We need a heavy-lift cargo drone for supply crews who have to reach people no truck can get to. It carries 68 kg. On one charge it has to fly 5 km out loaded and 5 km back empty. If one motor or one battery quits with the load on, it must still come down under control. The crew releases the load by radio in the hover or by hand on the ground, and a power failure must never let it go. Cargo comes in the drop bags we already use, 434 mm wide, 810 long and 410 high, and these must hang clear of the ground.

It travels in a pickup. Without the bag it should pack down to 1.4 m long, 1.2 m wide and 0.85 m high, with no tools and no cables to reconnect. Open, it works from a 3 by 2.3 m clearing, blades included. Ready to fly without cargo it may weigh 70 kg, so that four people can lift it. The field chargers serve 24-cell lithium packs, 89 V nominal, and one person in gloves must be able to swap a battery. Expect rain, dust and loaded landings at 1 m/s.

We'll build about 100 a year. This is a premium product: reliability comes before price, but I won't pay for tooling that needs thousands of units. We have machining, sheet metal, printing and an electronics bench in house. Suppliers can cast, forge, mould, extrude, form plastic sheet, wind springs and plate. Nobody on our list laminates carbon structures, though finished carbon parts can be bought.

**Design reasoning**

## What 68 kg asks of the rotors

I set a mass budget of 55 kg without cargo. Adding up aluminium structure, motors and batteries gives nearer 63 kg, so I size everything for 63 + 68 = 131 kg, or 1,285 N. Control and a failed motor need a reserve of about 1.8, which is 289 N a rotor with eight rotors. I design for 300 N a rotor and 600 N an arm.

## Eight rotors on four arms

Four single rotors fit the clearing, but losing one loses the aircraft. Eight rotors of 980 mm in a flat ring need a circle of about 3.5 m, and the clearing is 3 m. So each arm carries two rotors on one axis, turning opposite ways. With axes 1,050 mm apart across and 1,660 mm lengthwise, the discs cover 2,030 x 2,640 mm. The price is that the lower rotor works in the upper one's wake.

Each arm hovers at 321 N over 0.75 m² of disc, which is 4.2 kW in theory. At 70% overall efficiency the aircraft takes about 24 kW. Hover speed is 4,000/√1.8, or about 3,000 rpm, so each motor gives roughly 9 N m against 12 rated. Full thrust takes 1.8 times that, about 16 N m against a peak of 18. Direct drive is enough, without a reducer.

The wound stators and magnet rings are bought. Bases and bells are turned and milled from 6061. A hardened 15 mm shaft runs in two sealed 6002 bearings, 22 mm apart face to face.

## Folding without crossed blades

If both arms on a side folded by 120 degrees, their rotors would lie on one line, 168 mm apart, and the blades would cross. One arm therefore folds 120 degrees and the other 100. Their rotor lines then lie 144 mm apart, while the blades are at most 97 mm in chord. With all blades turned fore and aft, the aircraft packs into about 1.27 x 1.03 m.

Each arm turns on a vertical 12 mm pin between two plates, the yokes. A ball lock pin 80 mm inboard holds it open. At 600 N and 450 mm the root carries 270 N m: 3.4 kN down at the lock pin and 4.0 kN up at the pivot. The lower yoke is 12 mm thick, the upper one 8 mm. Milled blocks between them stop the arm at both ends of its swing, and a sprung plunger holds it folded.

The arm is a 45 mm square 6061 tube with a 2 mm wall. Just outboard of the root sleeve it carries 234 N m on a section modulus of about 3,440 mm³, or 68 MPa. Carbon tubes could be bought finished, but all four would save only about 0.5 kg. Sleeve and head are bonded on with 0.2 mm a side, because an extruded tube strays.

The two arms at one end push their upper yoke against the deck with up to 5.9 kN, if the walls carry nothing (1,200 N x 467 mm over 94.5 mm). Six M6 screws at 6.5 kN each and a friction of 0.2 hold 7.8 kN. That lap is masked from paint.

## Leads that stay plugged in

Connectors at the fold would put eight high-current pairs in the mud. Instead, each arm's leads run unbroken round a sprung roller behind the nose grille. The roller moves 44 mm over a 120 degree fold and so pays out 89 mm. A drum in the arm's root sets the bend. Trays, rollers, sliders and drums are sintered PA12: their shapes are awkward, and 100 aircraft a year don't pay for moulds.

## Two packs, each meant to land it alone

Two 24-cell packs of 22 Ah hold 3.9 kWh. Loaded hover takes 275 A at 89 V and 340 A at 72 V, and each pack's manager, plug and contactor are rated for 350 A, so one pack can hold the aircraft up long enough to land, unless it is already too flat. One big pack would weigh almost 20 kg and leave no second source.

The packs slide in from the left on acetal rails and meet floating sockets. A quarter turn of a lever clamps each one: disc springs of 180 N/mm, squeezed by 1.1 mm, give about 200 N, twice the pack's weight. The plug sits 6 mm above the pack's middle, so an upside-down pack doesn't mate.

Tinned copper busbars under clear guards join the packs. Each of the eight speed controllers has its own 125 A fuse, and sits in the arm's tip with its fins in the downwash.

## A hook that needs power only to open

A solenoid that holds the load would drop it when power fails. Here the load hangs 17 mm beside the hook's pivot and tries to open it, and a sprung pawl blocks it at 30 mm. The cargo pulls with 667 N, and the squeezed pads that steady it add about 240 N (four patches of 40 x 30 mm at 0.05 MPa), so the pawl carries about 514 N. With a friction of 0.3 at its tooth and pivot, and with its spring, lifting it takes about 1.1 N m at the crank. That uses the servo's whole rating of 1.1, but only a third of its 3.2 peak. The pawl's tail stands out of the right wall as the hand release. Hook and pawl are laser-cut 420 stainless, hardened where they slide.

The bag hangs from a rigid spreader of box tube, drawn up against four foam pads so that it doesn't swing.

## Hull, cover and legs

The hull is a 1.5 mm 5052 tray, laser-cut and bent, with a riveted deck. Its left wall has no rivets over the battery windows, so the strip there can flex and spare the corners. Cover and hatch are thermoformed ASA, which suits this volume and lets satellite signals through.

The legs are two bent hoops of 25 x 3 mm tube on foam boots. A loaded landing at 1 m/s brings 65 J. If the boots give 25 mm at an even force, each leg takes about 1 kN. Turned plugs fill the tube where its screws pass, but in a 22 mm tube the stress there would still be around 215 MPa. 6061 yields at about 276 and foam never pushes evenly, so such a leg could fold. At 25 mm the stress is at most 215 x (22/25)³ = 147 MPa. The 25.2 mm bore leaves 2.4 mm a side in the 30 mm sockets, and 1.9 mm above, where the yoke backs them. The 28 mm holes in the hull's walls end 0.5 mm above the belly's bend, so they are opened to size after bending.

## Building and reaching it

The hull takes the lower rails, release, legs, lower yokes and lead trays. The deck is fitted out on the bench and dropped on, followed by the upper yokes. Contactors, busbars and fuses screw down from above. The arms slide in complete but for their propellers, and the pivot pins drop in. A seal is then slipped round the leads in each nose and glued into the upper yoke's window. Plates are laser-cut and drilled in jigs, and round parts are turned. Four lug screws and the lock pins free the cover for service.

## Against the brief

- **68 kg payload:** the hook and drives are sized for it; the thrust reserve is to be tested.
- **5 km out and back:** at 15 m/s I estimate 2.3 kWh out and 0.75 kWh back, from 3.9 kWh; to be flown.
- **One motor out:** if the damaged arm and its opposite gave 300 N each and the other two 343 N, the lone motor would run above its rating and have no thrust left for control. So the autopilot must split the lift 214 to 428 N, which asks about 12 N m of it, its whole rating; that setting isn't in the model yet. This is for landing only; to be tested. The speed controllers report no fault, so the autopilot tells the dead motor by how the aircraft tilts and turns.
- **One battery out:** missed until the autopilot knows when to land. With flat packs only 10 A remain below the 350 A limit. It must land the load earlier, at a voltage to be measured on one pack, which may cost range.
- **Release by radio or hand, held without power:** met by the layout; release under load is to be tested.
- **Packed size:** met, 1.27 x 1.03 x 0.74 m, with no tools or unplugging.
- **Clearing:** met, 2.64 x 2.03 m.
- **Mass under 70 kg:** to be weighed. With the 25 mm legs the estimate is about 64 kg, 1 kg over what I sized for, or under 1% of the loaded weight. That would leave 6 kg, too little to call it met on an estimate, and it misses my own 55 kg budget.
- **Bag:** ground clearance met, as its webbing hangs 84 mm up. But the spreader dents its soft top by up to 32 mm. I still have to ask whether crews pack bags hard to the top; if so, the hoops must hang them that much lower.
- **89 V packs, swapped by one person:** voltage met; about 10 kg each, with a strap handle and a lever. The strap stands only 18 mm off the pack, too little for a thick glove, so it must stand further out. Gloved use is to be tested.
- **Rain and dust:** open. Bearings are sealed and motors drain. So do the pods, which are open below from the edge of the cups' floors, 41.5 mm from the rotor axis, to 76 mm, though a puddle can stay on each lower motor's sealed bearing. But the grilles are open slots, and water and dust would follow the leads from each nose up to the busbars. So a split seal of 3 mm cellular rubber fills the whole window where they rise, and sealant, not yet in the model, must close the gaps round them. The hull is also open at the hook's 52 x 66 mm opening and the pawl's slot, so the battery sockets and the packs' vents still need shields. The heat under the cover is to be measured.
- **Landing at 1 m/s:** open; the leg at its outer screw is the weakest spot. If only two legs touch, each takes double, up to 294 MPa against a yield of 276. That spot needs a stronger section before it is drop-tested.
- **100 a year:** met with small-lot tooling: forming tools, two cutting dies and a few profile dies.
- **Cost:** not costed. The battery supervisors' firmware is still to be written.

## Next

The open points above hold up the release. First comes a setting that the model that follows doesn't have: the voltage at which the autopilot must land the load, so that either pack can finish the landing alone. It has to be measured on one pack at the current of a loaded hover, from full to flat.

design.py (build123d, millimetres) builds the pieces and their assembly, and ends with product, the parts list, where each made piece names the folder of its shop programs. Its other words: bodies: what moves as one, the first standing still; joins: how the copies of a body hold; joints: a tree, each at 0 in the pose drawn; stops: copies that meet at the end of a range; couples: gears, screws, belts and cables; followers: pushed along until they touch; springs: their two ends; cables: drawn only; order: each copy with the way it comes from, and how far; show: about six seconds of the product at work; pushed: stays until it is moved on; carries: the load of its use; yearly: how many are made in a year; spec: the ratings, loads, sizes and flows of such a product; drives: what moves each axis; tools: tool points with their payload; balances: it walks, flies, swims or balances. Part 1 of 5:

FILE: design.py
"""Heavy-lift cargo multirotor: four folding arms with coaxial rotors, two slide-in batteries and a load release."""
import functools
import math

from build123d import *


LOW = (Align.CENTER, Align.CENTER, Align.MIN)
HIGH = (Align.CENTER, Align.CENTER, Align.MAX)
SIDES = (-1, 1)
PITCH = {3: 0.5, 4: 0.7, 5: 0.8, 6: 1.0, 8: 1.25, 10: 1.0}  # ISO metric coarse, and the fine thread of the index plungers
CLEAR = {3: 3.4, 4: 4.5, 5: 5.5, 6: 6.6, 8: 8.4}  # ISO 273 medium, and fine for M8
CLINCH = {3: (4.2, 6.3, 1.5), 4: (5.4, 7.9, 2), 5: (6.4, 8.7, 2), 6: (8.7, 11, 4)}  # self-clinching nuts: hole, body and its height
WASHER_T = 1.6  # ISO 7089 and 7093, M6
CONE_WASHER = {5: (5.3, 11, 1.2), 6: (6.4, 14, 1.5)}  # DIN 6796, pressed flat: bore, outside, thickness
TIE_W, TIE_T, TIE_HEAD = 3.6, 1, (5, 3.5)  # cable tie; length and height of its head
LEAD = 0.4  # lead-in chamfer
EDGE_BREAK = 0.3  # cut edges that a hand meets: small pieces are tumbled, and the programs of the large ones break them so far
BOND = 0.1  # glue line
RELIEF = (0.3, 1.6)  # depth and width of the groove at a ground shoulder


def polar(r, angle):
    return (r * math.cos(math.radians(angle)), r * math.sin(math.radians(angle)))


# ---- Axes
ROTOR_X, ROTOR_Y = 525, 830
PIVOT_X, PIVOT_Y = 197, 522
ARM_Z = 590
ARM_L = math.hypot(ROTOR_X - PIVOT_X, ROTOR_Y - PIVOT_Y)
ARM_ANGLE = math.degrees(math.atan2(ROTOR_Y - PIVOT_Y, ROTOR_X - PIVOT_X))
FOLD, SHORT_FOLD = 120, 100  # on each side one arm swings back to the hull and the other stops outside it, so that their blades lie side by side
CORNERS = [(-1, -1), (1, -1), (-1, 1), (1, 1)]
ARM_NAMES = ["front left", "front right", "rear left", "rear right"]
FOLDS = [FOLD if sx * sy > 0 else SHORT_FOLD for sx, sy in CORNERS]
BLADE_ANGLES = [148, 62, 46, 121, 47, 120, 139, 55]
SPINS = [-1, 1, 1, -1, 1, -1, -1, 1]  # 1 turns anticlockwise from above


def beside_arm(along, across=0, swung=0):
    """Plan point of the rear right corner, from the pivot: along the arm, and across it toward the hull's side."""
    a, b = polar(along, ARM_ANGLE - swung), polar(across, ARM_ANGLE - swung - 90)
    return (PIVOT_X + a[0] + b[0], PIVOT_Y + a[1] + b[1])


def both(points):
    return [(s * x, y) for s in SIDES for x, y in points]


# ---- Hull, deck and yokes
YOKE_GAP = 52
GAP_LOW, DECK_Z = ARM_Z - YOKE_GAP / 2, ARM_Z + YOKE_GAP / 2
LOWER_T, UPPER_T = 12, 8
CHIN_Z, YOKE_TOP = GAP_LOW - LOWER_T, DECK_Z + UPPER_T
BELLY_Z, SHEET, BEND_R = 520, 1.5, 1.5
FLOOR_Z, CEILING_Z = BELLY_Z + SHEET, DECK_Z - SHEET
HULL_X = 168
INNER_X = HULL_X - SHEET
FLOOR_Y, WALL_Y = 388, 432  # where the floor and the side walls end
RAMP_ANGLE, RAMP_L, RAMP_X, RAMP_Y = 32, 56, 163.5, 390  # the belly rises to the chin at each end
WALL_FOOT_Z = BELLY_Z + 5
DECK_Y, DECK_FLANGE = 374, 16
RIVET_Z, RIVET_HOLE = 607, 4.1
RIVET_YS = [s * y for s in SIDES for y in (28, 364)]  # in both walls, clear of the battery windows' corners
BAY_RIVET_YS = [s * y for s in SIDES for y in (138, 198, 258)]  # right wall only: the strip over each battery window flexes along its whole length, which spares the corners
STRINGER_X, STRINGER_Y, STRINGER_L, STRINGER_W = -12, 198, 276, 12  # an angle under each bay of the deck keeps it from buckling
STRINGER_RIVET_YS = (-129, -43, 43, 129)
NOSE_Y, BODY_X, LUG_R = 470, 169, 28
WAIST_R, NOSE_R = 40, 25  # blends from the lugs into the side and into the nose
YOKE_Y, YOKE_INSET = 353, 5  # inner edge of both yokes; room for the cover round the upper one
YOKE_STEP_Y, YOKE_STEP_R = 436, 3.5
UPPER_WINDOW = (256, 64, 406, 12)  # width, length, middle, corner radius: the cables' way up
LOWER_WINDOW = (200, 58, 401, 12)
NOSE_SEAL_T = 3  # it fills the upper window, and is thin because the leads still bend there
NOSE_SEAL_HOLES = {7: both([(100.7 + 6.5 * k, 384.9) for k in range(4)]), 3.8: both([(91.7, 380.6), (95.2, 380.6), (3, 381)])}  # for the power leads and the thin ones
LUG_POCKET = (36, 30, -50, 8)  # length, width, middle along the arm, depth; lightens each lower lug
CHIN_POCKET = (34, 50, 119, 410, 6)  # width, length, middle and corner radius of a pocket on each side of the window
YOKE_SCREWS, YOKE_FLOAT_HOLE = both([(x, 363) for x in (80, 136, 153)]), 7.6  # they clamp the deck near its edges, where the arms push on it, and stand clear of the leads; the lap is masked from paint
BLOCK_X, BLOCK_Y = 140, 390
BLOCK_SCREWS = [(153, 399), (153, 431)]
BLOCK_SIDE_Y, BLOCK_SIDE_Z = 415, 14  # two screws through the hull's wall
BLOCK_DOWEL, DOWEL_D, DOWEL_L, DOWEL_OUT = (146.5, 415), 6, 16, 7  # one reamed hole through each block holds the two dowels that line the yokes up
GRILLE_W, GRILLE_H, GRILLE_T, GRILLE_Y = 208, 51, 2, 468
SLOT_L, SLOT_H, SLOT_PITCH_X, SLOT_PITCH_Z = 50, 7, 74, 12
POST_X, POST_W, POST_L, POST_SCREW_Y, GRILLE_SCREW_Z = 35, 14, 25, 447, 17
RANGER_Y, RANGER_EYE, RANGER_SCREW_X = 453, 14, 16  # a range sensor looks down through each chin
WHIP_AT, WHIP_HOLE = (80, 456), 6.5
WHIP_L, WHIP_LEAN = 95, 36
SMA_D, SMA_PITCH, SMA_NUT = 6.35, 0.706, (8, 2.4)  # 1/4-36 bulkhead jack; its nut's width and height

# ---- Cover and hatch
COVER_T, COVER_EDGE_R, COVER_DRAFT = 2.5, 9, 3
LUG_H, DOME_H, DOME_REACH = 28, 88, 560  # lugs above the rim; dome above the lugs; where the dome dies out
DOME_MID_W, DOME_NOSE_W = 228, 105  # half width of its bell-shaped section
CUP_HOLE, CUP_FLOAT = 23, 1.5  # the cover grows and shrinks round its four cups
RIM_SEAL, RIM_GAP = (6, 704, 2), 1.4  # the rim squeezes a foam strip along each edge of the deck
RECESS_L, RECESS_W, RECESS_AT, RECESS_DRAFT, RECESS_R, RECESS_EDGE_R = 44, 28, -84, 5, 2, 4
RECESS_Z, RECESS_HOLE = UPPER_T + 0.1 + COVER_T, 15  # each recess is a closed well on the yoke, and the lock pin's shoulder covers its hole
HATCH_W, HATCH_L, HATCH_T, HATCH_SEAL = 146, 260, 1.3, 0.1
OPENING_W, OPENING_L, OPENING_R = 104, 220, 20
PATCH_W, PATCH_L, PATCH_R, PATCH_H, PATCH_EDGE_R = 50, 116, 10, 4, 3
HATCH_RIVETS = both([(65, y) for y in (-120, -72, -24, 24, 72, 120)])
HATCH_HOLE = 3.1

# ---- Landing gear
LEG_D, LEG_WALL, LEG_R, LEG_SPLAY = 25, 3, 60, 8
BOOT_Y, BOOT_L, BOOT_W, BOOT_H, BOOT_WALL = 285, 50, 46, 36, 6  # four cellular boots under the skids take a loaded landing at 1 m/s
LEG_Y, LEG_Z, KNEE_X = 368, 537.5, 236
SOCKET_X, SOCKET_W, SOCKET_BORE, SOCKET_EASE = 108, 30, 25.2, 2
LEG_SCREW_XS = (122, 158)  # the outer screw stands close to the wall that it carries
LEG_HOLE = 28  # opened to size after bending; a bent hoop's ends stray 2.6 lengthwise: they pass the wall freely, and the sockets, which close these holes, spring them into line with under 55 N
LEG_PLUG_D, LEG_PLUG_L = LEG_D - 2 * LEG_WALL - 0.3, 76  # bonded in: it fills the tube where the screws weaken it

# ---- Arm: x runs from the pivot to the rotors
TUBE_W, TUBE_H, TUBE_R, TUBE_WALL = 45, 45, 16, 2
BUSH_BORE, BUSH_OD, BUSH_L, BUSH_FLANGE, BUSH_T = 12, 14, 12, 20, 1
ARM_BOND = 0.2  # gap a side: the sleeve's bore and the head's spigot are milled, and the extruded tube strays 0.3 across, which leaves 0.1 to 0.7 of play for the glue
ROOT_W, ROOT_H, ROOT_R = 50, YOKE_GAP - 2 * BUSH_T - 0.5, 5
TAIL, ROOT_END, ROOT_TAPER, LOCK_AT = -98, 60, 30, -80
TAIL_PLAY, STOP_W = 0.5, 5  # the open arm stands clear of its stop, so that the lock pin always goes in; width of the stop for the folded arm
SLEEVE_D = 18
CABLE_SLOT = (-24, 34, 10, 6)  # end, height, floor from the middle, corner radius: the leads peel out of the tail as it folds
SADDLE_R, SADDLE_LIP = 17.7, 1.3  # a drum in the slot, round which the leads wrap, and its lips along the slot's edges
PIN_D = BUSH_BORE - 0.04
PIN_HEAD_D, PIN_HEAD_H, PIN_TAP = 18, 4, 12
CATCH_R, CATCH_ANGLE, CATCH_HOLE = 22, 50, 6.2  # an index plunger in the lower lug drops into this hole of the root when the arm is folded
LOCK_CLEAR, LOCK_LIFT = 77, 90  # the lock pin is clear of the arm, and right out
CUP_FLANGE_D, CUP_FLANGE_T, CUP_WALL, CUP_FLOOR = 28, 1, 1.5, 2
POD_D, POD_BORE, POD_CEILING = 78, 68, 5
HEAD_H, HEAD_EDGE_R, NECK_W, NECK_L, FLARE_R = 48, 4, 46, 190, 12
KEYHOLE_W, KEYHOLE_L, KEYHOLE_R = 34, 76, 9.5
SPIGOT_L, SPIGOT_LEAD, CABLE_BORE = 40, 1, 32
TUBE_END = ARM_L - NECK_L
TUBE_SCREW_AT = 20  # from the tube's end
NECK_SCREW_AT = -52  # from the rotor axis; a bright washer lies under it on each side
ESC_AT, ESC_L, ESC_H, ESC_PLATE, ESC_FIN = -134, 104, 40, 2, 3  # from the rotor axis
BAY_L, BAY_H, BAY_R = 80, 34, 9.5
ESC_SCREWS = [(x, z) for x in (-47, 47) for z in (-15.5, 15.5)]
ESC_RIBS = (-47, 8, 7, 4)  # three ribs at the plate's inboard end: middle, length, pitch, width
ESC_STEP_X, ESC_STEP_Z = -5.5, -10  # the body is stepped at its inboard end, for the power plug and its leads
PHASE_PLUG, PHASE_AT = (22, 30, 10, 12), (42, 0, 9)  # length, width, thickness and nose; where it sits on the controller
POWER_PLUG, POWER_AT = (20, 26, 11, 10), (ESC_STEP_X, 0, -16)
PLUG_WALL, PLUG_GRIP = 1, 0.04
LOWER_CUP_D, LOWER_CUP_H, LOWER_CUP_FLOOR = 83, 32, 3
NOTCH_W, NOTCH_H, NOTCH_R, NOTCH_ANGLES = 20, 16, 5, (0, 60, 120, 240, 300)
CUTAWAY_X, TAB_ANGLES, TAB_SCREW_Z = -22, (30, 90, 270, 330), 21
DRAIN_D, DRAIN_Z, DRAIN_ANGLES = 3, 8, (0, 60, 300)

# ---- Lead take-up behind each grille
# An arm's leads stand as a ribbon between a tray and its lid, round a sprung roller, and leave over a fixed one, level with the slot in the tail
POWER_D, SIGNAL_D, RIBBON_PITCH, RIBBON_Y = 6, 2.5, 6.1, 13.7  # four leads one over the other, two thin ones in their valleys; how far they pass beside the arm's pins
TIE_LOOP = (11.7, 24.8)  # a tie holds the ribbon to the tray, and another to the saddle
ROLLER_D, ROLLER_H, ROLLER_WALL, ROLLER_HUB_D, STUB_D, ROLLER_PLAY = 34, 22.6, 1.6, 10, 6, 0.3
LOOP_R = (ROLLER_D + POWER_D) / 2
TAKEUP_AT, FAIRLEAD_AT = (26, 405), (103, 446.5)
TAKEUP_RATIO, TAKEUP_RANGE = 0.37, (-1.5, 47)  # mm for a degree of fold; the leads keep the slider off both ends of its slot
CLIMB_Y, LEAVE_Y = TAKEUP_AT[1] - LOOP_R, TAKEUP_AT[1] + LOOP_R  # the loop's two legs
LEAD_SPRING = (1.6, 22, 14, 140)  # wire, outside, active coils, free length: 26 to 48 N keep 13 to 24 N in the leads
SLIDER_BACK, SLIDER_T, SLIDER_W, FORK_W, FORK_GRIP, SLIDER_SPIGOT = 23, 4, 22, 15, 0.5, (18, 30)
CHANNEL_H, CHANNEL_T, CHANNEL_X, CHANNEL_YS = 27, 2, 137, (376.5, 440)  # between floor and lid
CHANNEL_NOSE, TAIL_SWEEP = (86, 464), 103  # both reach on round the fixed roller, up to the circle that the tail sweeps
TUNNEL_X, TUNNEL_W, FENCE_XS, FENCE_Y, TRAY_TIE_X = 98, 26, (8, 88), 431.5, 82
CHANNEL_POSTS, CHANNEL_POST_D, CHANNEL_FOOT = both([(30, 366), (60, 435.5)]), 9, (112, 381)
DROP_WAY, CLIMB_WAY = (16, 9), (79, 390)  # notches: width and depth of one for the thin leads; corner of the lid's, where the ribbon comes down
PHASE_D, PHASE_PITCH = 5, 9

# ---- Motor: z runs from the mounting face to the propeller
MOTOR_D, RING_BORE, RING_Z, RING_H = 143, 138, 9.5, 28
RING_TOP = RING_Z + RING_H
STATOR_D, STATOR_BORE, STACK_Z, STACK_H, AIR_GAP, TEETH, POLES = 130, 96, 13, 20, 0.7, 36, 42
COIL_IN, COIL_OUT, COIL_END = 53, 63, 3
FOOT_D, FOOT_H, PILOT_D, PILOT_H = 74, 5, 40, 2
MOUNT_PCD = 56
MOUNT_SCREWS = [polar(MOUNT_PCD / 2, 45 + 90 * k) for k in range(4)]
DISC_D, DISC_T, SPOKES = 138, 3.5, 6
BASE_WINDOW = (52, 66, 11, 4.5)  # inner and outer radius, spoke width, corner radius
BASE_POCKET = (19.5, 45.5, 10, 5.5)  # between the ribs
BASE_DRAIN_D, BASE_DRAINS = 4, [polar(42, 90 * k) for k in range(4)]  # rain that falls through the bell leaves each pocket outside the foot
SHOULDER_D, BASE_FLOOR_Z, TOWER_Z, TOWER_BORE = 100, 7, 41, 29
SHAFT_D, BEARING_D, BEARING_W, BEARING_Z = 15, 32, 9, 1  # 6002-2RS with C3 clearance
SEAT_R, RACE_R = BEARING_D / 2 + 0.01, SHAFT_D / 2 + 0.003  # H7 in the base, k5 on the shaft
BEARING_FLOAT = 0.2  # both outer rings are bonded; one lies on its shoulder, and the other finds its own place as the bond cures
COLLAR_D, COLLAR_H, SPACER_H, END_TAP = 19, 3, 2, 10
SHAFT_Z = BEARING_Z + 0.5  # the shaft ends short, so that its screw clamps both inner rings, sleeve, spacer and bell
SPACER_BORE, SLEEVE_FLANGE = SHAFT_D + 0.1, (TOWER_BORE - 1, 2)  # the flange keeps the sleeve in line until the shaft is in
BELL_Z, BELL_TOP, BELL_HUB_D = TOWER_Z + SPACER_H, 53, 48
BELL_WINDOW = (28, 65.5, 15, 5.5)
SCALLOP_W, SCALLOP_DEPTH = 40, 2  # the rim stands lower at each window than at the spokes
HUB_D, PROP_Z, PROP_PILOT, PROP_PILOT_H, PROP_PCD = 36, 70, 10, 8, 26
PROP_SCREWS = [polar(PROP_PCD / 2, 45 + 90 * k) for k in range(4)]
PROP_D, PROP_HUB_D, PROP_HUB_H = 980, 46, 12
CLAMP_D, CLAMP_T, CLAMP_BORE = 43, 4, 8
# radius, leading edge ahead of the axis and above the hub's underside, chord, pitch angle, thickness
BLADE = [(14, 16, 6, 32, 0, 9), (30, 20, 6, 41, 0, 10), (52, 21, 7, 42, 5, 10), (80, 23, 10, 52, 13, 10), (112, 26, 13, 82, 17, 9), (150, 28, 14, 97, 16, 8),
         (205, 29, 14, 94, 13, 7), (280, 29, 14, 81, 10, 6), (360, 27, 15, 65, 8, 5), (425, 25, 16, 49, 7, 4), (468, 22, 18, 34, 6, 3), (PROP_D / 2, 13, 19, 13, 6, 2)]

# ---- Batteries: two packs slide in from the left
PACK_Y, PACK_Z, PACK_W, PACK_H, PACK_L = 198, 564, 300, 68, 286
SHELL_T, SHELL_R, SHELL_FLANGE, FLANGE_Y, FLANGE_RELIEF = 1, 2, 16, 143, 2  # each shell is a tray, with a flange at each end
END_T, FACE_LIP, VENT_D, VENT_Y = 2, 4, 10, 139
PACK_RIVET_YS, PACK_RIVET_Z, PACK_RIVET_HOLE, PACK_RIVET_L = (-120, -40, 40, 120), 24.5, 3.3, 8
HANDLE_Y, HANDLE_Z, HANDLE_W, HANDLE_T, HANDLE_RISE = 80, -8, 22, 3, 18
CELL_X, CELL_L, CELL_W, CELL_T, CELLS, CELL_PLATE, CELL_GAP = 10, 254, 144, 4.7, 12, 0.8, 3
PAD_T = round((PACK_H - 2 * SHELL_T - CELLS * CELL_T - 2 * CELL_PLATE) / 2)  # foam above and below the stacks holds them and lets them swell
MANAGER_SIZE = (260, 34, 18)
PACK_PLUG, PLUG_R, PLUG_FLANGE, PLUG_SCREW_Y, PLUG_WINDOW = (52, 22, 20), 5.5, (78, 22, 3), 33, (40, 14)  # width, height, reach
PLUG_Z = 6  # above the middle, so that a pack that is upside down neither mates nor latches
WINDOW_PLAY, WINDOW_R = 1.5, 5.5
RAIL_ENDS, RAIL_LEDGE, RAIL_FENCE, RAIL_RISE, RAIL_PLAY = (-163, 121), 10, 4, 8, 0.5
RAIL_BEVEL, RAIL_MITRE = 60, 45  # both ends are sawn aslant, and lead the pack up onto the ledge and in between the fences
RAIL_SCREW_XS, RAIL_HOLE, TAPPING_PILOT, TAPPING_HOLE = (-136, 94), 9, 2.7, 3.8
RAIL_SCREW_IN = RAIL_PLAY + (RAIL_FENCE - RAIL_LEDGE) / 2  # from the pack's side
RAIL_SCREWS = [(x, p * PACK_Y + s * (PACK_W / 2 + RAIL_SCREW_IN)) for p in SIDES for s in SIDES for x in RAIL_SCREW_XS]
LOWER_RAIL_H, UPPER_RAIL_H = PACK_Z - PACK_H / 2 - FLOOR_Z, CEILING_Z - PACK_Z - PACK_H / 2 - 2 * RAIL_PLAY
RAIL_TAP = 9  # the screws end 2 under the face that the pack slides on
DOCK_X, DOCK_Z, DOCK_W, DOCK_H, DOCK_SCREW_Y, DOCK_LEAD = 126, PACK_Z + PLUG_Z, 72, 34, 28, (140, 24)  # in both bays plus lies to +y of the middle, and minus to -y
FLOAT_WASHER = (4.3, 25, 1.2)  # each socket floats 1 each way in two grommets, and follows its plug
LATCH_Z, LATCH_X, LATCH_BLOCK = 628, -162.3, (30, 55, 24)
LATCH_SCREW_Y, LATCH_TAP = 21, 11
LATCH_NOTCH, LATCH_NOTCH_Z, GASKET_W, GASKET_T = 25, 9.5, 38, 5  # open to the cover's rim, so that it lifts off past the levers; a foam gasket shuts it
LEVER_HUB_D, LEVER_TIP_D, LEVER_L, LEVER_T, LEVER_SLOPE, LEVER_EDGE_R = 17, 11, 54, 15, 7, 3
LATCH_COLLAR_D = 16
# The blade rides up a ramp of the catch, draws the pack's face onto the hull, and drops into a groove; it doesn't shut on a pack that is over 2 short
CATCH_W, CATCH_H, CATCH_FLOOR, CATCH_DETENT, CATCH_RAMP, CATCH_CREST = 56, 30, 8, 0.3, 9, (7.5, 30)  # the crest: where it leaves the top edge, and its slant
CATCH_SCREW, CATCH_INSERT = (12.5, 13), (3, 6)
LEVER_REST, LEVER_LIFT = 0.5, 0.5  # the open lever sinks onto its collar; the nut is set so that the washer stops the shut one dead on the block
DISCS, DISC_SPRING, DISC_SQUEEZE = 8, (8.2, 16, 0.6, 1.05), 1.1  # DIN 2093 B: bore, outside, thickness, free height; the stack clamps the pack with 200 N
LATCH_SCREW_L, LATCH_BUSH, DISC_SEAT, LATCH_WASHER = 60, (8.04, 10, 10), (8.4, 16, 1.6), (6.4, 18, WASHER_T)
SHOULDER_PIN, SHOULDER_L, SHOULDER_THREAD, SHOULDER_THREAD_L, SHOULDER_HEAD = 8, 30, 6, 11, (13, 5.5)  # ISO 7379 shoulder screw

# ---- Bought units, to their data sheets
HOBBY_SERVO_CL = 40.4  # case length
HOBBY_SERVO_W = 20  # case width
HOBBY_SERVO_EARS = 54.5  # length over the ears
HOBBY_SERVO_ET = 2.5  # ear thickness
HOBBY_SERVO_HX = 49.5  # pitch of the ear holes along the case
HOBBY_SERVO_HY = 10  # pitch of the ear holes across the case; 0 if one hole an ear
HOBBY_SERVO_HOLE = 4.4  # ear hole
HOBBY_SERVO_UP = 10  # case top above the ears' underside
HOBBY_SERVO_DOWN = 26.7  # case bottom below the ears' underside
HOBBY_SERVO_AX = 10.1  # output's axis from the nearer end of the case
HOBBY_SERVO_BOSS = 13  # collar round the output, diameter
HOBBY_SERVO_BH = 1.6  # collar's height
HOBBY_SERVO_GEAR = 10  # second round cover beside the collar, diameter
HOBBY_SERVO_SPLINE = 5.9  # output spline's outer diameter
HOBBY_SERVO_TEETH = 25  # spline teeth
HOBBY_SERVO_SH = 3.8  # spline's height above the collar
HOBBY_SERVO_SCREW = 3  # horn screw's thread
HOBBY_SERVO_WIRE = 1.3  # width of one wire in the flat lead
RUBBER_GROMMET_HOLE = 20  # hole in the panel, which a pack's lug passes
RUBBER_GROMMET_T = 1.5  # panel thickness
RUBBER_GROMMET_BORE = 10  # bore, for the cable
RUBBER_GROMMET_OD = 23  # flange diameter
RUBBER_GROMMET_F = 2  # flange thickness, each side
RUBBER_GROMMET_H = 5.5  # height over all
RUBBER_GROMMET_SKIN = 0  # skin that closes the bore at the outer face, 0 if open
LOCK_D, LOCK_GRIP, LOCK_TIP, LOCK_BALL, LOCK_OVER = 11.92, 75, 11, 4.6, 14.5  # ball lock pin: shank, shoulder to balls, length past them, ball, across the balls
LOCK_SHOULDER, LOCK_HEAD, LOCK_BUTTON, LOCK_RING = (19, 2), (14, 11), (8, 14), (12, 1.25, 30)  # diameters and heights; the ring's radius, its wire's, and its slope
PLUNGER_D, PLUNGER_PIN, PLUNGER_TRAVEL, PLUNGER_HEX, PLUNGER_KNOB = 10, 5.96, 5, (12, 3), (18, 4)  # index plunger: thread, pin, stroke; width and height of hexagon and knob, which are flat since the lower blades pass under them
HEXAGON_STANDOFF_M = 3  # thread, major diameter
HEXAGON_STANDOFF_L = 8  # length
HEXAGON_STANDOFF_AF = 5.5  # width across flats
HEXAGON_STANDOFF_DEPTH = 4.0  # thread depth from each end; half of L where it runs right through

# ---- Load release, in the plane x z between the packs
# The bag's ring is pushed up the throat and turns the hook shut, and the pawl drops behind it; the servo's crank or a hand lifts the pawl
SPINE_T, SPINE_GAP, SPINE_NOTCH = 8, 14, (4.5, 17)
SPINE_Y = (SPINE_GAP + SPINE_T) / 2
SPINE_END_ZS, SPINE_TOP_XS, SPINE_FOOT_X, SPINE_TAP = (577, 588), (-122, -30, 122), 70, 10
SPINE_WINDOWS = [(-107, 566, 86, 60), (124, 566, 52, 60), (57, 545, 60, 18), (57, 598, 60, 17)]
RING_BAR, RING_W, RING_TOP_Z, RING_LOW_Z, RING_THREAD = 8, 54, 550, 466, 30  # a square U-bolt
THROAT_W, FUNNEL_W, FUNNEL_H = 11, 30, 12
HOOK_AT, HOOK_T, HOOK_OPEN = (-17, 553), 6, 45  # the load hangs beside the pin, and opens the hook once the pawl lets it
HOOK_JAW, HOOK_FINGER, HOOK_HEEL, HOOK_CAM_R, HOOK_CAM_END = 23, 29, -17, 31.5, 140
PAWL_REACH, PAWL_BITE, PAWL_PLAY, PAWL_BOSS_R, PAWL_H = 30, 3, 0.25, 9, 9
PAWL_AT = (HOOK_AT[0] - PAWL_REACH, HOOK_AT[1] + HOOK_CAM_R - PAWL_BITE / 2)  # level with its tooth, so that the load does not lift it
PAWL_KNEE_X, PAWL_END_X, PAWL_END_Z, PAWL_LIFT = 88, 188, 532, 8  # its tail is the hand lever, and stands high while the hook is open
PAWL_SLOT = (550.5, 41, 8, 1.5)  # middle, height, width and corner radius, in the right wall
CRANK_AT, CRANK_R, CRANK_T, CRANK_TURN, JOURNAL_D, JOURNAL_L = (55, 572), 16, 5, 90, 8, 14.5
CRANK_HUB_R, NOSE_END_R, SPRING_PIN, SPRING_PIN_L, STOP_PIN, STOP_PIN_L = 7, 4.5, 4, 12, 6, 20
HOOK_Y, CRANK_Y = SPINE_GAP / 2 - 0.2 - HOOK_T, 0.5  # the faces that hook, pawl and crank turn to the spring
SPRING_ON_HOOK, SPRING_ON_PAWL, SPRING_Y = (HOOK_AT[0] - 22, HOOK_AT[1]), (-2, 590), -3.3
PAWL_SPRING = (0.8, 7, 27, 35)  # wire, outside, active coils, free length: it pulls the pawl down and the hook open
CRANK_FLANK = math.degrees(math.acos((CRANK_HUB_R - NOSE_END_R) / CRANK_R))
STOP_AT = tuple(Vector(HOOK_AT) + Vector(7, HOOK_HEEL - STOP_PIN / 2).rotate(Axis.Z, -HOOK_OPEN))[:2]
SERVO_MID, SPLINE_TOP = HOBBY_SERVO_CL / 2 - HOBBY_SERVO_AX, HOBBY_SERVO_UP + HOBBY_SERVO_BH + HOBBY_SERVO_SH
SERVO_SCREWS = [(SERVO_MID + sx * HOBBY_SERVO_HX / 2, sz * HOBBY_SERVO_HY / 2) for sx in SIDES for sz in SIDES]
SERVO_Y = SPINE_GAP / 2 + SPINE_T + HOBBY_SERVO_ET
HOOK_SLOT = (-6, 52, 66)  # middle, length and width of the opening in the belly, through which the hook is changed

# ---- Cargo bag
BAG_W, BAG_L, BAG_H, BAG_TOP, BAG_R, CLOTH = 434, 810, 410, 496, 26, 1.5
WEB_W, WEB_T, WEB_X, WEB_CROSS_Z, WEB_GIRTH_Z = 45, 2, 128, 451, 358
STITCH_W, STITCH_LINE, STITCH_DEPTH = 37, 1.2, 0.6
# The bag hangs by two ratchet hoops from a rigid spreader, which is hooked on first; the U-bolt's nuts draw it against four pads, and the ratchets hoist the bag up to it
HOOP_W, RATCHET, RATCHET_Z, SWAY_Y = 25, (20, 40, 90), 400, 260
BEAM_W, BEAM_H, BEAM_WALL, BEAM_R, BEAM_L = 25, 30, 2, 2, 580
CROSS_W, CROSS_H, CROSS_WALL, CROSS_R, CROSS_PLAY = 30, 15, 1.5, 2, 0.2  # the cross bars pass through the beam
LIP_R, LIP_L, SPREADER_RIVET_Y = 5, 14, 8  # each hoop runs through its bar, over a round lip at each end
CROSS_L, CROSS_Z = BAG_W - 2 * LIP_R, BAG_TOP + WEB_T
BEAM_TOP = CROSS_Z + CROSS_H + BEAM_WALL
LOOP_WASHER = (8.4, 24, 2)
SWAY_PAD = (40, 80, 10)  # squeezed by 3
DENT_R, DENT_DEPTH = 100, 32  # the beam and its nuts dent the bag's top

# ---- Power parts and avionics on the deck
POST_H, BAR_T, BAR_W, BAR_X, BAR_ARM_W = 25, 6, 14, 24, 16
LUG_Y, LUG_T, PLUS_POST_Y = 122, 2, 100
CABLE_LUG, PACK_LUG = (11, 9, 9, 24), (14, 17, 13, 32)  # width of the palm; width, height and reach of the barrel
LANE_PITCH = 14
PLUS_LANES, MINUS_LANES = [10 + LANE_PITCH * k for k in range(4)], [-42 - LANE_PITCH * k for k in range(4)]  # a way to each controller, at each end
BRANCH_SPAN, BRANCH_W = 36, 12
CARRIER_Y, CARRIER_W, FIN_T, FIN_L, BARRIER_X, BARRIER_T, BARRIER_L = LUG_Y + BRANCH_SPAN, 18, 1.6, 54, -4, 3, 92
CARRIER_SCREW_X, FUSE_POST_AF, POST_CAP = -1, 12, (11, 1, 7, 12)  # a brass terminal in each thermoset post takes the whole clamp load: its face and barrel, across and high
GUARD_Z, GUARD_T, GUARD_SCREW_Y, GUARD_SIZE, GUARD_WING = 49, 1, 30, (-40, 108, 203), (-96, 108)  # over the deck; left, right and far edge; edges of the wing over the minus lugs
FEED_Y, PLUS_X = 43, 74
CONTACTOR_SPAN, FUSE_SPAN, FUSE_T = 80, 51, 1
CONTACTOR_Y, FUSE_POST_Y = FEED_Y + CONTACTOR_SPAN / 2, FEED_Y + CONTACTOR_SPAN + FUSE_SPAN
CONTACTOR_SCREW_X, CONTACTOR_EAR, EAR_T = 28, 3, 2  # each unit is screwed down by two ears, from above
INSULATORS = [(x, s * y) for x, y in ((BAR_X, PLUS_POST_Y), (-BAR_X, LUG_Y), (PLUS_X, FUSE_POST_Y)) for s in SIDES]
TRAY_X, TRAY_W, TRAY_L, TRAY_T, MOUNT_H = -110, 84, 220, 2, 15
MOUNT_D, MOUNT_NECK, MOUNT_FLANGE, MOUNT_BORE, MOUNT_WALL = 16, 7, (10, 2), 4, 1  # hollow damping balls: the tray rings at 14 Hz, and the rotors turn at 33 or more
TRAY_Z = DECK_Z + MOUNT_H
TRAY_MOUNTS = [(x, y) for x in (-32, 32) for y in (-101, 101)]
BOARD_Y, BOARD_W, BOARD_L, BOARD_T, BOARD_HOLE = -41, 78, 100, 1.6, 3.2
BOARD_SCREWS = [(x, y) for x in (-34, 34) for y in (-45, 45)]
BOARD_Z = TRAY_Z + TRAY_T + HEXAGON_STANDOFF_L
PILOT_Y, PILOT_SCREW_Y = 53, 30
CONVERTER_AT, CONVERTER_SCREW_Y = (-114, 152), 30
AUX_FUSE_AT, AUX_FUSE_SIZE, AUX_FUSE_SCREW_X = (98, 205), (36, 16, 18), 22  # it guards the thin lead to each converter
RADIO_AT, RADIO_SCREW_X = (-100, -250), 33
MASTS, MAST_H, HEADING_MAST_H = [(0, 0), (0, 325)], 92, 44  # two satellite antennas give the heading, which no compass could so near the busbars
STOP_BUTTON_AT, STOP_BUTTON_HOLE = (-28, 562), 16.2
GUIDE_AT, GUIDE_SIZE, GUIDE_SCREW_X = (110, 325), (66, 10, 28), 27  # a comb holds each arm's leads before they go down into the nose
GUIDE_SLOT, GUIDE_MOUTH = (20, 44, 8), 7.5  # height over the deck, width and depth of its slot
SERVO_WAY, STOP_WAY = (-54, 30), (116, -29)
GROMMETS = [(DOCK_LEAD[0], p * PACK_Y + s * DOCK_LEAD[1]) for p in SIDES for s in SIDES] + [SERVO_WAY, STOP_WAY]
# plugs of the carrier board, from its middle; no lead fits the socket of another kind
PLUGS = {"supply 1": (-22, -43), "supply 2": (-22, 43), "autopilot 1": (-4, 43), "autopilot 2": (16, 43), "radio": (15, -44), "servo": (21, 0),
         **{f"motor {k + 1}": (33, y) for k, y in enumerate((-25, -35, -5, -15, 35, 25, 15, 5))},
         **{f"{name} {n + 1}": (x, s * y) for name, x, y in (("coil", 20.5, 33), ("stop", 20, 24.5), ("pack", 21, 13), ("range", 12.5, 6)) for n, s in enumerate(SIDES)}}


# ---------------------------------------------------------------- features that many pieces share
def facing(at, normal):
    return Plane(at, z_dir=normal).location


def holes(places, d, depth):
    """Plain holes that go in along -z of each place."""
    with Locations(*places):
        Cylinder(d / 2, depth, align=HIGH, mode=Mode.SUBTRACT)


def tapped(places, d, depth):
    """Blind threads, with three pitches of core hole beyond them."""
    holes(places, d, depth)
    holes(places, round(d - PITCH[d], 1), depth + 3 * PITCH[d])


def lead_in(places, d, size=LEAD):
    with Locations(*places):
        Cone(d / 2 - size, d / 2 + size, 2 * size, align=HIGH, mode=Mode.SUBTRACT)


def on_top(points, z):
    return [Location((x, y, z)) for x, y in points]


def from_below(points, z):
    return [Location((x, y, z), (180, 0, 0)) for x, y in points]


def half_section(profile):
    """The sketch that a turned piece is revolved from; profile is (radius, z)."""
    with BuildSketch(Plane.XZ) as sketch:
        Polygon(*profile, align=None)
    return sketch.sketch


def sectors(size, count, first):
    """Windows between straight spokes; first is the angle of a spoke."""
    inner, outer, spoke, corner = size
    with BuildSketch() as sketch:
        Circle(outer)
        Circle(inner, mode=Mode.SUBTRACT)
        with PolarLocations(outer / 2 + 1, count, first):
            Rectangle(outer + 2, spoke, mode=Mode.SUBTRACT)
        fillet([v for v in sketch.vertices() if min(abs(Vector(v).dot(Vector(polar(1, first + 90 + 360 * k / count)))) for k in range(count)) < spoke / 2 + 0.01], corner)
    return sketch.sketch


def plan(inset=0):
    """The body from above: straight sides, two noses and four lugs."""
    r, nose, side, slope = LUG_R - inset, NOSE_Y - inset, BODY_X - inset, math.tan(math.radians(ARM_ANGLE))
    outer, inner = beside_arm(0, r), beside_arm(0, -r)
    with BuildSketch() as sketch:
        with BuildLine():
            FilletPolyline((side, 0), (side, outer[1] - (outer[0] - side) * slope), outer, radius=WAIST_R + inset)
            ThreePointArc(outer, beside_arm(r), inner)
            FilletPolyline(inner, (inner[0] - (inner[1] - nose) / slope, nose), (0, nose), radius=NOSE_R + inset)
            mirror(about=Plane.YZ)
            mirror(about=Plane.XZ)
        make_face()
    return sketch.sketch


# ---------------------------------------------------------------- cover
def dome_height(x, y):
    """A bell both ways, fuller at the crown than a normal curve."""
    along = y / DOME_REACH
    across = x / (DOME_NOSE_W + (DOME_MID_W - DOME_NOSE_W) * math.exp(-2 * along ** 2))
    return LUG_H + DOME_H * math.exp(-1.1 * along ** 2 - 1.6 * along ** 4 - 3 * along ** 8 - across ** 2 - 3 * across ** 4)


def dome_normal(x, y):
    return Vector(dome_height(x - 0.5, y) - dome_height(x + 0.5, y), dome_height(x, y - 0.5) - dome_height(x, y + 0.5), 1).normalized()


def on_dome(x, y, lift=0):
    return Vector(x, y, dome_height(x, y)) + dome_normal(x, y) * lift


def dome_face(lift, half_w=250, half_l=580):
    return Face.make_surface_from_array_of_points([[on_dome(half_w * i / 12, half_l * j / 20, lift) for i in range(-12, 13)] for j in range(-20, 21)], tol=0.01)


def under(solid, face):
    return min(solid.split(face, keep=Keep.BOTH), key=lambda s: s.center().Z)


@functools.cache
def cover_body(inset, below=0):
    """All that lies inside the cover's skin, less inset; below carries the skirt on under the rim."""
    drafted = extrude(Pos(0, 0, -below) * plan(inset - below * math.tan(math.radians(COVER_DRAFT))), LUG_H + DOME_H + 10 + below, taper=COVER_DRAFT)
    domed = under(drafted.solid(), dome_face(-inset))
    return domed.fillet(COVER_EDGE_R - inset, domed.faces().sort_by(Axis.Z)[-1].edges())


def recess(grow):
    """The well round a lock pin; it lies along x."""
    slope = math.tan(math.radians(RECESS_DRAFT))
    narrower = 2 * ((LUG_H - RECESS_Z + grow) * slope - grow)
    with BuildPart() as well:
        with BuildSketch(Plane.XY.offset(RECESS_Z - grow)):
            SlotOverall(RECESS_L - narrower, RECESS_W - narrower)
        extrude(amount=LUG_H + 5, taper=-RECESS_DRAFT)
        fillet(well.edges().group_by(Axis.Z)[0], RECESS_R + grow)
    return well.part


def with_recesses(inset, below=0):
    x, y = beside_arm(RECESS_AT)
    whole, wells = cover_body(inset, below), [Pos(sx * x, sy * y) * Rot(0, 0, sx * sy * ARM_ANGLE) * recess(inset) for sx, sy in CORNERS]
    body = whole.cut(*wells).solid()
    return body.fillet(RECESS_EDGE_R - inset, new_edges(whole, *wells, combined=body))


LOCK_HOLES = [(sx * beside_arm(LOCK_AT)[0], sy * beside_arm(LOCK_AT)[1]) for sx, sy in CORNERS]


def cover_openings():
    with BuildSketch() as sketch:
        RectangleRounded(OPENING_W, OPENING_L, OPENING_R)
        with GridLocations(2 * PIVOT_X, 2 * PIVOT_Y, 2, 2):
            Circle(CUP_HOLE / 2)
    return sketch.sketch


def make_cover():
    outside, inside, openings = with_recesses(0), with_recesses(COVER_T, 1), cover_openings()
    with BuildPart() as cover:
        add(outside)
        add(inside, mode=Mode.SUBTRACT)
        split(bisect_by=Plane.XY.offset(RIM_GAP))
        extrude(openings, LUG_H + DOME_H + 5, mode=Mode.SUBTRACT)
        holes(on_top(LOCK_HOLES, RECESS_Z + 1), RECESS_HOLE, COVER_T + 2)
        holes([facing(on_dome(x, y, 1), dome_normal(x, y)) for x, y in HATCH_RIVETS], HATCH_HOLE, COVER_T + 2)
        holes([facing((-BODY_X - 1, s * PACK_Y, LATCH_NOTCH_Z), (-1, 0, 0)) for s in SIDES], LATCH_NOTCH, 12)
    return cover.part


def make_rim_seal():
    with BuildPart() as seal:
        Box(*RIM_SEAL, align=LOW)
    return seal.part


HATCH_Z = LUG_H + DOME_H  # the hatch's origin is the dome's crown


def hatch_body(lift, margin):
    """All that lies under the hatch's skin, lift above its underside."""
    with BuildPart() as patch:
        with BuildSketch(Plane.XY.offset(-12)):
            RectangleRounded(PATCH_W + 2 * (lift - HATCH_T), PATCH_L + 2 * (lift - HATCH_T), PATCH_R + lift - HATCH_T)
        extrude(amount=12 + PATCH_H + lift, taper=5)
        fillet(patch.edges().group_by(Axis.Z)[-1], PATCH_EDGE_R + lift - HATCH_T)
    block = Solid.make_box(HATCH_W + 2 * margin, HATCH_L + 2 * margin, 70 + margin, Plane((-HATCH_W / 2 - margin, -HATCH_L / 2 - margin, -60 - margin)))
    return under(block, Pos(0, 0, -HATCH_Z) * dome_face(HATCH_SEAL + lift, 110, 170)).fuse(patch.part.solid())


def make_hatch():
    outside, inside = hatch_body(HATCH_T, 0), hatch_body(0, 5)
    with BuildPart() as hatch:
        add(outside)
        add(inside, mode=Mode.SUBTRACT)
        holes([facing(on_dome(x, y, 3) - Vector(0, 0, HATCH_Z), dome_normal(x, y)) for x, y in HATCH_RIVETS], HATCH_HOLE, 5)
    return hatch.part


# ---------------------------------------------------------------- hull
def channel(half, height, t, r):
    """Section of a sheet bent into a U that stands on y = 0."""
    with BuildSketch() as sketch:
        for inset, mode in ((0, Mode.ADD), (t, Mode.SUBTRACT)):
            with Locations((0, height + r + t)):
                RectangleRounded(2 * (half - inset), 2 * (height + r + t - inset), r + t - inset, mode=mode)
        with Locations((0, height / 2)):
            Rectangle(2 * half + 2, height, mode=Mode.INTERSECT)
    return sketch.sketch


WALL_END = [(FLOOR_Y, WALL_FOOT_Z), (RAMP_Y + 8, WALL_FOOT_Z), (WALL_Y, WALL_FOOT_Z + (WALL_Y - RAMP_Y - 8) * math.tan(math.radians(RAMP_ANGLE))), (WALL_Y, DECK_Z), (FLOOR_Y, DECK_Z)]
# round holes by size: (x, y) in the floor, (y, z) in both walls and in the right wall only
FLOOR_HOLES = {CLEAR[6]: both([(x, s * LEG_Y) for x in LEG_SCREW_XS for s in SIDES]), CLEAR[4]: both([(SPINE_FOOT_X, s * SPINE_Y) for s in SIDES]), CLEAR[3]: RAIL_SCREWS}
WALL_HOLES = {RIVET_HOLE: [(y, RIVET_Z) for y in RIVET_YS], CLEAR[4]: both([(SPINE_Y, z) for z in SPINE_END_ZS]), CLEAR[5]: both([(BLOCK_SIDE_Y, ARM_Z + s * BLOCK_SIDE_Z) for s in SIDES])}
DOCK_SCREWS = both([(PACK_Y + s * DOCK_SCREW_Y, DOCK_Z) for s in SIDES])
RIGHT_HOLES = {RIVET_HOLE: [(y, RIVET_Z) for y in BAY_RIVET_YS], RUBBER_GROMMET_HOLE: DOCK_SCREWS, STOP_BUTTON_HOLE: [STOP_BUTTON_AT]}


def on_wall(points, side, drop=0):
    return [facing((side * HULL_X, y, z - drop), (side, 0, 0)) for y, z in points]


def deck_rivets(drop=0):
    return on_wall(WALL_HOLES[RIVET_HOLE], -1, drop) + on_wall(WALL_HOLES[RIVET_HOLE] + RIGHT_HOLES[RIVET_HOLE], 1, drop)


def make_hull():
    section = Plane.XZ * channel(HULL_X, DECK_Z - BELLY_Z, SHEET, BEND_R)
    with BuildPart() as ramp:
        with BuildSketch(Plane.YZ):
            with BuildLine():
                toe = RAMP_Y + (BEND_R + SHEET / 2) * math.tan(math.radians(RAMP_ANGLE / 2))
                run, rise = polar(RAMP_L + toe - RAMP_Y, RAMP_ANGLE)
                FilletPolyline((FLOOR_Y, SHEET / 2), (toe, SHEET / 2), (toe + run, SHEET / 2 + rise), radius=BEND_R + SHEET / 2)
            trace(line_width=SHEET)
        extrude(amount=RAMP_X, both=True)
    with BuildPart() as hull:
        extrude(section, FLOOR_Y, both=True)
        with BuildSketch(Plane.YZ.offset(INNER_X), Plane.YZ.offset(-HULL_X)):
            for s in SIDES:
                Polygon(*[(s * y, z - BELLY_Z) for y, z in WALL_END][::s], align=None)
        extrude(amount=SHEET)
        with PolarLocations(0, 2):
            add(ramp.part)
        with BuildSketch(Plane.YZ.offset(-HULL_X)):  # battery windows
            with Locations(*[(s * PACK_Y, PACK_Z - BELLY_Z) for s in SIDES]):
                RectangleRounded(PACK_W + 2 * WINDOW_PLAY, PACK_H + 2 * WINDOW_PLAY, WINDOW_R)
        extrude(amount=SHEET, mode=Mode.SUBTRACT)
        with BuildSketch(Plane.YZ.offset(INNER_X)):
            with Locations((HOOK_Y + HOOK_T / 2, PAWL_SLOT[0] - BELLY_Z)):
                RectangleRounded(*PAWL_SLOT[1:], rotation=90)
        extrude(amount=SHEET, mode=Mode.SUBTRACT)
        with BuildSketch():
            with Locations((HOOK_SLOT[0], 0)):
                RectangleRounded(*HOOK_SLOT[1:], WINDOW_R)
        extrude(amount=SHEET, mode=Mode.SUBTRACT)
        for d, points in FLOOR_HOLES.items():
            holes(on_top(points, SHEET), d, SHEET)
        for d, points in (*WALL_HOLES.items(), (LEG_HOLE, both([(LEG_Y, LEG_Z)]))):
            holes(on_wall(points, -1, BELLY_Z) + on_wall(points, 1, BELLY_Z), d, SHEET)
        for d, points in RIGHT_HOLES.items():
            holes(on_wall(points, 1, BELLY_Z), d, SHEET)
    return hull.part


def fore_and_aft(points):
    return [(x, s * y) for s in SIDES for x, y in points]


LATCH_SCREWS = fore_and_aft([(LATCH_X + LATCH_BLOCK[0] / 2, PACK_Y + s * LATCH_SCREW_Y) for s in SIDES])
CONTACTOR_SCREWS = fore_and_aft([(PLUS_X + s * CONTACTOR_SCREW_X, CONTACTOR_Y) for s in SIDES])
UNIT_SCREWS = (fore_and_aft([(CONVERTER_AT[0], CONVERTER_AT[1] + s * CONVERTER_SCREW_Y) for s in SIDES] + [(AUX_FUSE_AT[0] + s * AUX_FUSE_SCREW_X, AUX_FUSE_AT[1]) for s in SIDES])
               + [(RADIO_AT[0] + s * RADIO_SCREW_X, RADIO_AT[1]) for s in SIDES])
MOUNTS = [(TRAY_X + x, y) for x, y in TRAY_MOUNTS]
GUIDES = fore_and_aft(both([GUIDE_AT]))
GUIDE_SCREWS = [(x + s * GUIDE_SCREW_X, y) for x, y in GUIDES for s in SIDES]
CARRIER_BOSSES = [(CARRIER_SCREW_X, s * GUARD_SCREW_Y) for s in SIDES]
CARRIER_SCREWS, FUSE_POSTS = fore_and_aft([(x, CARRIER_Y + y) for x, y in CARRIER_BOSSES]), fore_and_aft([(x, CARRIER_Y) for x in PLUS_LANES])
SPINE_TOP_SCREWS = fore_and_aft([(x, SPINE_Y) for x in SPINE_TOP_XS])
STRINGER_RIVETS = fore_and_aft([(STRINGER_X, STRINGER_Y + y) for y in STRINGER_RIVET_YS])

DECK_NUTS = {3: UNIT_SCREWS, 4: CONTACTOR_SCREWS, 6: fore_and_aft(YOKE_SCREWS)}
DECK_HOLES = {CLEAR[6]: INSULATORS, CLEAR[5]: MASTS + FUSE_POSTS, CLEAR[4]: LATCH_SCREWS + SPINE_TOP_SCREWS, MOUNT_NECK: MOUNTS, **{CLINCH[d][0]: points for d, points in DECK_NUTS.items()},
              CLEAR[3]: RAIL_SCREWS, TAPPING_HOLE: GUIDE_SCREWS + CARRIER_SCREWS, RIVET_HOLE: STRINGER_RIVETS, RUBBER_GROMMET_HOLE: GROMMETS}


def make_deck():
    section = Plane((0, 0, 0), (1, 0, 0), (0, 1, 0)) * channel(INNER_X, DECK_FLANGE, SHEET, BEND_R)
    with BuildPart() as deck:
        extrude(section, DECK_Y, both=True)
        for d, points in DECK_HOLES.items():
            holes(on_top(points, 0), d, SHEET)
        holes(deck_rivets(DECK_Z), RIVET_HOLE, 2 * SHEET + 1)
    return deck.part


STRINGER_HOLES = [(STRINGER_W / 2, y) for y in STRINGER_RIVET_YS]


def make_stringer():
    """Its heel lies along y, and its riveted leg on z = 0."""
    with BuildPart() as stringer:
        Box(STRINGER_W, STRINGER_L, SHEET, align=(Align.MIN, Align.CENTER, Align.MIN))
        Box(SHEET, STRINGER_L, STRINGER_W, align=(Align.MIN, Align.CENTER, Align.MIN))
        holes(from_below(STRINGER_HOLES, 0), RIVET_HOLE, SHEET)
    return stringer.part


# ---------------------------------------------------------------- yokes; their origin lies between the two pivots
YOKE = Plane((0, -PIVOT_Y, 0))
PIVOTS, LOCKS = both([beside_arm(0)]), both([beside_arm(LOCK_AT)])
POST_SCREWS, LEG_SCREWS = both([(POST_X, POST_SCREW_Y)]), both([(x, LEG_Y) for x in LEG_SCREW_XS])
RANGER_SCREWS, DOWELS = both([(RANGER_SCREW_X, RANGER_Y)]), both([BLOCK_DOWEL])
CATCHES = [(s * x, y) for s, fold in zip(SIDES, (SHORT_FOLD, FOLD)) for x, y in [beside_arm(*polar(CATCH_R, CATCH_ANGLE), fold)]]
DOWEL_SLIP, DOWEL_PRESS = DOWEL_D + 0.02, DOWEL_D - 0.02


def in_yoke(points):
    return [(x, y - PIVOT_Y) for x, y in points]


def make_upper_yoke():
    outline = plan(YOKE_INSET)
    with BuildPart() as yoke:
        with BuildSketch(YOKE):
            add(outline)
            with Locations((0, YOKE_Y + 150)):
                Rectangle(600, 300, mode=Mode.INTERSECT)
            with Locations((0, UPPER_WINDOW[2])):
                RectangleRounded(*UPPER_WINDOW[:2], UPPER_WINDOW[3], mode=Mode.SUBTRACT)
        extrude(amount=UPPER_T)
        for d, points in ((BUSH_BORE, PIVOTS + LOCKS), (CLEAR[6], both(BLOCK_SCREWS)), (CLEAR[5], POST_SCREWS), (YOKE_FLOAT_HOLE, YOKE_SCREWS), (DOWEL_SLIP, DOWELS)):
            holes(on_top(in_yoke(points), UPPER_T), d, UPPER_T)
        lead_in(on_top(in_yoke(PIVOTS + LOCKS), UPPER_T), BUSH_BORE)
    return yoke.part


def make_nose_seal():
    """Fills the upper yoke's window; a slit from each hole to the inner edge lets it slip round the leads."""
    with BuildSketch(YOKE) as outline:
        with Locations((0, UPPER_WINDOW[2])):
            RectangleRounded(*UPPER_WINDOW[:2], UPPER_WINDOW[3])
    return plate(outline.sketch, NOSE_SEAL_T, {d: in_yoke(points) for d, points in NOSE_SEAL_HOLES.items()})


def lug_pockets():
    x, y = beside_arm(LUG_POCKET[2])
    with BuildSketch(YOKE.offset(LOWER_T)) as sketch:
        for s in SIDES:
            with Locations((s * x, y)):
                SlotOverall(*LUG_POCKET[:2], rotation=s * ARM_ANGLE)
            with Locations((s * CHIN_POCKET[2], CHIN_POCKET[3])):
                RectangleRounded(*CHIN_POCKET[:2], CHIN_POCKET[4])
    return sketch.sketch


def make_lower_yoke():
    outline, pockets = plan(), lug_pockets()
    with BuildPart() as yoke:
        with BuildSketch(YOKE):
            add(outline)
            with Locations((0, YOKE_Y + 150)):
                Rectangle(600, 300, mode=Mode.INTERSECT)
            with Locations(*both([(INNER_X + 20, YOKE_STEP_Y - 50)])):  # steps in to pass the hull's walls
                RectangleRounded(40, 100, YOKE_STEP_R, mode=Mode.SUBTRACT)
            with Locations((0, LOWER_WINDOW[2])):
                RectangleRounded(*LOWER_WINDOW[:2], LOWER_WINDOW[3], mode=Mode.SUBTRACT)
        extrude(amount=LOWER_T)
        extrude(pockets, -LUG_POCKET[3], mode=Mode.SUBTRACT)
        for d, points in ((BUSH_BORE, PIVOTS + LOCKS), (PLUNGER_D, CATCHES), (DOWEL_SLIP, DOWELS), (6, both(BLOCK_SCREWS) + LEG_SCREWS), (5, POST_SCREWS), (4, CHANNEL_POSTS),
                          (CLEAR[3], RANGER_SCREWS), (RANGER_EYE, [(0, RANGER_Y)]), (WHIP_HOLE, [WHIP_AT])):
            holes(on_top(in_yoke(points), LOWER_T), d, LOWER_T)
        lead_in(on_top(in_yoke(PIVOTS + LOCKS), LOWER_T), BUSH_BORE)
    return yoke.part


def block_outline(fold):
    """One face stops the open arm's tail, the short one at the tip stops the folded arm; both meet the root sleeve."""
    turn = math.radians(fold)
    meets = lambda across: (ROOT_W / 2 * math.cos(turn) - across) / -math.sin(turn)  # along the folded arm
    tip = [beside_arm(meets(ROOT_W / 2 + TAIL_PLAY + out), ROOT_W / 2, fold) for out in (0, STOP_W)]
    slope = math.tan(math.radians(ARM_ANGLE))
    back = lambda point, x: (x, point[1] - (point[0] - x) * slope)
    return [(BLOCK_X, BLOCK_Y), (INNER_X, BLOCK_Y), back(tip[1], INNER_X), tip[1], tip[0], back(tip[0], BLOCK_X)]


def in_block(points):
    return [(x - INNER_X, y - BLOCK_SIDE_Y) for x, y in points]


def corner_block(fold):
    outline = in_block(block_outline(fold))
    with BuildPart() as block:
        with BuildSketch() as sketch:
            Polygon(*outline, align=None)
            fillet(sketch.vertices().sort_by_distance((*outline[2], 0))[0], 12)
        extrude(amount=YOKE_GAP / 2, both=True)
        holes(on_top(in_block(BLOCK_SCREWS), YOKE_GAP / 2), CLEAR[6], YOKE_GAP)
        holes(on_top(in_block([BLOCK_DOWEL]), YOKE_GAP / 2), DOWEL_PRESS, YOKE_GAP)
        tapped([facing((0, 0, s * BLOCK_SIDE_Z), (1, 0, 0)) for s in SIDES], 5, 12)
    return block.part


def make_corner_block():
    return corner_block(FOLD)


def make_short_fold_block():
    return corner_block(SHORT_FOLD)


POST_FACE_Y = GRILLE_Y - GRILLE_T


def make_nose_post():
    with BuildPart() as post:
        with Locations((0, -POST_L / 2, 0)):
            Box(POST_W, POST_L, YOKE_GAP)
        holes(on_top([(0, POST_SCREW_Y - POST_FACE_Y)], YOKE_GAP / 2), CLEAR[5], YOKE_GAP)
        tapped([facing((0, 0, s * GRILLE_SCREW_Z), (0, 1, 0)) for s in SIDES], 3, 8)
    return post.part


GRILLE_SCREWS = both([(POST_X, s * GRILLE_SCREW_Z) for s in SIDES])


def make_grille():
    with BuildPart() as grille:
        with BuildSketch():
            RectangleRounded(GRILLE_W, GRILLE_H, 2)
            with GridLocations(SLOT_PITCH_X, SLOT_PITCH_Z, 3, 4):
                SlotOverall(SLOT_L, SLOT_H, mode=Mode.SUBTRACT)
            with Locations(*GRILLE_SCREWS):
                Circle(CLEAR[3] / 2, mode=Mode.SUBTRACT)
        extrude(amount=GRILLE_T)
    return grille.part


# ---------------------------------------------------------------- landing gear
LEG_DROP = LEG_Z - LEG_D / 2 - BOOT_H
LEG_OUT = LEG_DROP * math.tan(math.radians(LEG_SPLAY))


def make_leg_hoop():
    """Two legs and the skid between them, in one tube; the origin lies between its ends."""
    knee = KNEE_X - SOCKET_X
    corners = [(0, -LEG_Y, 0), (knee, -LEG_Y, 0), (knee + LEG_OUT, -LEG_Y, -LEG_DROP), (knee + LEG_OUT, LEG_Y, -LEG_DROP), (knee, LEG_Y, 0), (0, LEG_Y, 0)]
    with BuildPart() as hoop:
        with BuildLine():
            FilletPolyline(*corners, radius=LEG_R)
        with BuildSketch(Plane(corners[0], z_dir=(1, 0, 0))):
            Circle(LEG_D / 2)
            Circle(LEG_D / 2 - LEG_WALL, mode=Mode.SUBTRACT)
        sweep()
        holes(on_top(fore_and_aft([(x - SOCKET_X, LEG_Y) for x in LEG_SCREW_XS]), LEG_D), CLEAR[6], 2 * LEG_D)
    return hoop.part


def make_skid_boot():
    """The skid runs through it along y."""
    top, sole = LEG_D / 2 + BOOT_WALL, -LEG_D / 2 - BOOT_H
    with BuildPart() as boot:
        with BuildSketch(Plane.XZ) as sketch:
            Polygon((-BOOT_W / 2, sole), (BOOT_W / 2, sole), (top, 0), (-top, 0), align=None)
            fillet(sketch.vertices().group_by(Axis.Y)[0], 8)
            Circle(top)
            Circle(LEG_D / 2 + BOND, mode=Mode.SUBTRACT)
        extrude(amount=BOOT_L / 2, both=True)
    return boot.part


LEG_PLUG = [(0, 0), (LEG_PLUG_D / 2, 0), (LEG_PLUG_D / 2, LEG_PLUG_L - 1), (LEG_PLUG_D / 2 - 1, LEG_PLUG_L), (0, LEG_PLUG_L)]
LEG_PLUG_HOLES = [facing((0, LEG_PLUG_D / 2, x - SOCKET_X), (0, 1, 0)) for x in LEG_SCREW_XS]


def make_leg_plug():
    with BuildPart() as plug:
        add(turned(LEG_PLUG))
        holes(LEG_PLUG_HOLES, CLEAR[6], LEG_PLUG_D)
    return plug.part


SOCKET_L = INNER_X - SOCKET_X


def make_leg_socket():
    with BuildPart() as socket:
        with Locations((SOCKET_L / 2, 0, FLOOR_Z - LEG_Z)):
            Box(SOCKET_L, SOCKET_W, CHIN_Z - FLOOR_Z, align=LOW)
        chamfer(socket.edges().filter_by(Axis.Y).group_by(Axis.Z)[0].sort_by(Axis.X)[-1], SOCKET_EASE)  # clears the hull's bend
        holes([facing((SOCKET_L, 0, 0), (1, 0, 0))], SOCKET_BORE, SOCKET_L)
        lead_in([facing((SOCKET_L, 0, 0), (1, 0, 0))], SOCKET_BORE)
        holes(on_top([(x - SOCKET_X, 0) for x in LEG_SCREW_XS], 20), CLEAR[6], 40)
    return socket.part


# ---------------------------------------------------------------- arm
def tube_outline(grow=0):
    with BuildSketch() as sketch:
        RectangleRounded(TUBE_W + 2 * grow, TUBE_H + 2 * grow, TUBE_R + grow)
    return sketch.sketch


PINS = [(0, 0), (LOCK_AT, 0)]
TUBE_SCREW = facing((TUBE_END - TUBE_SCREW_AT, TUBE_W / 2, 0), (0, 1, 0))
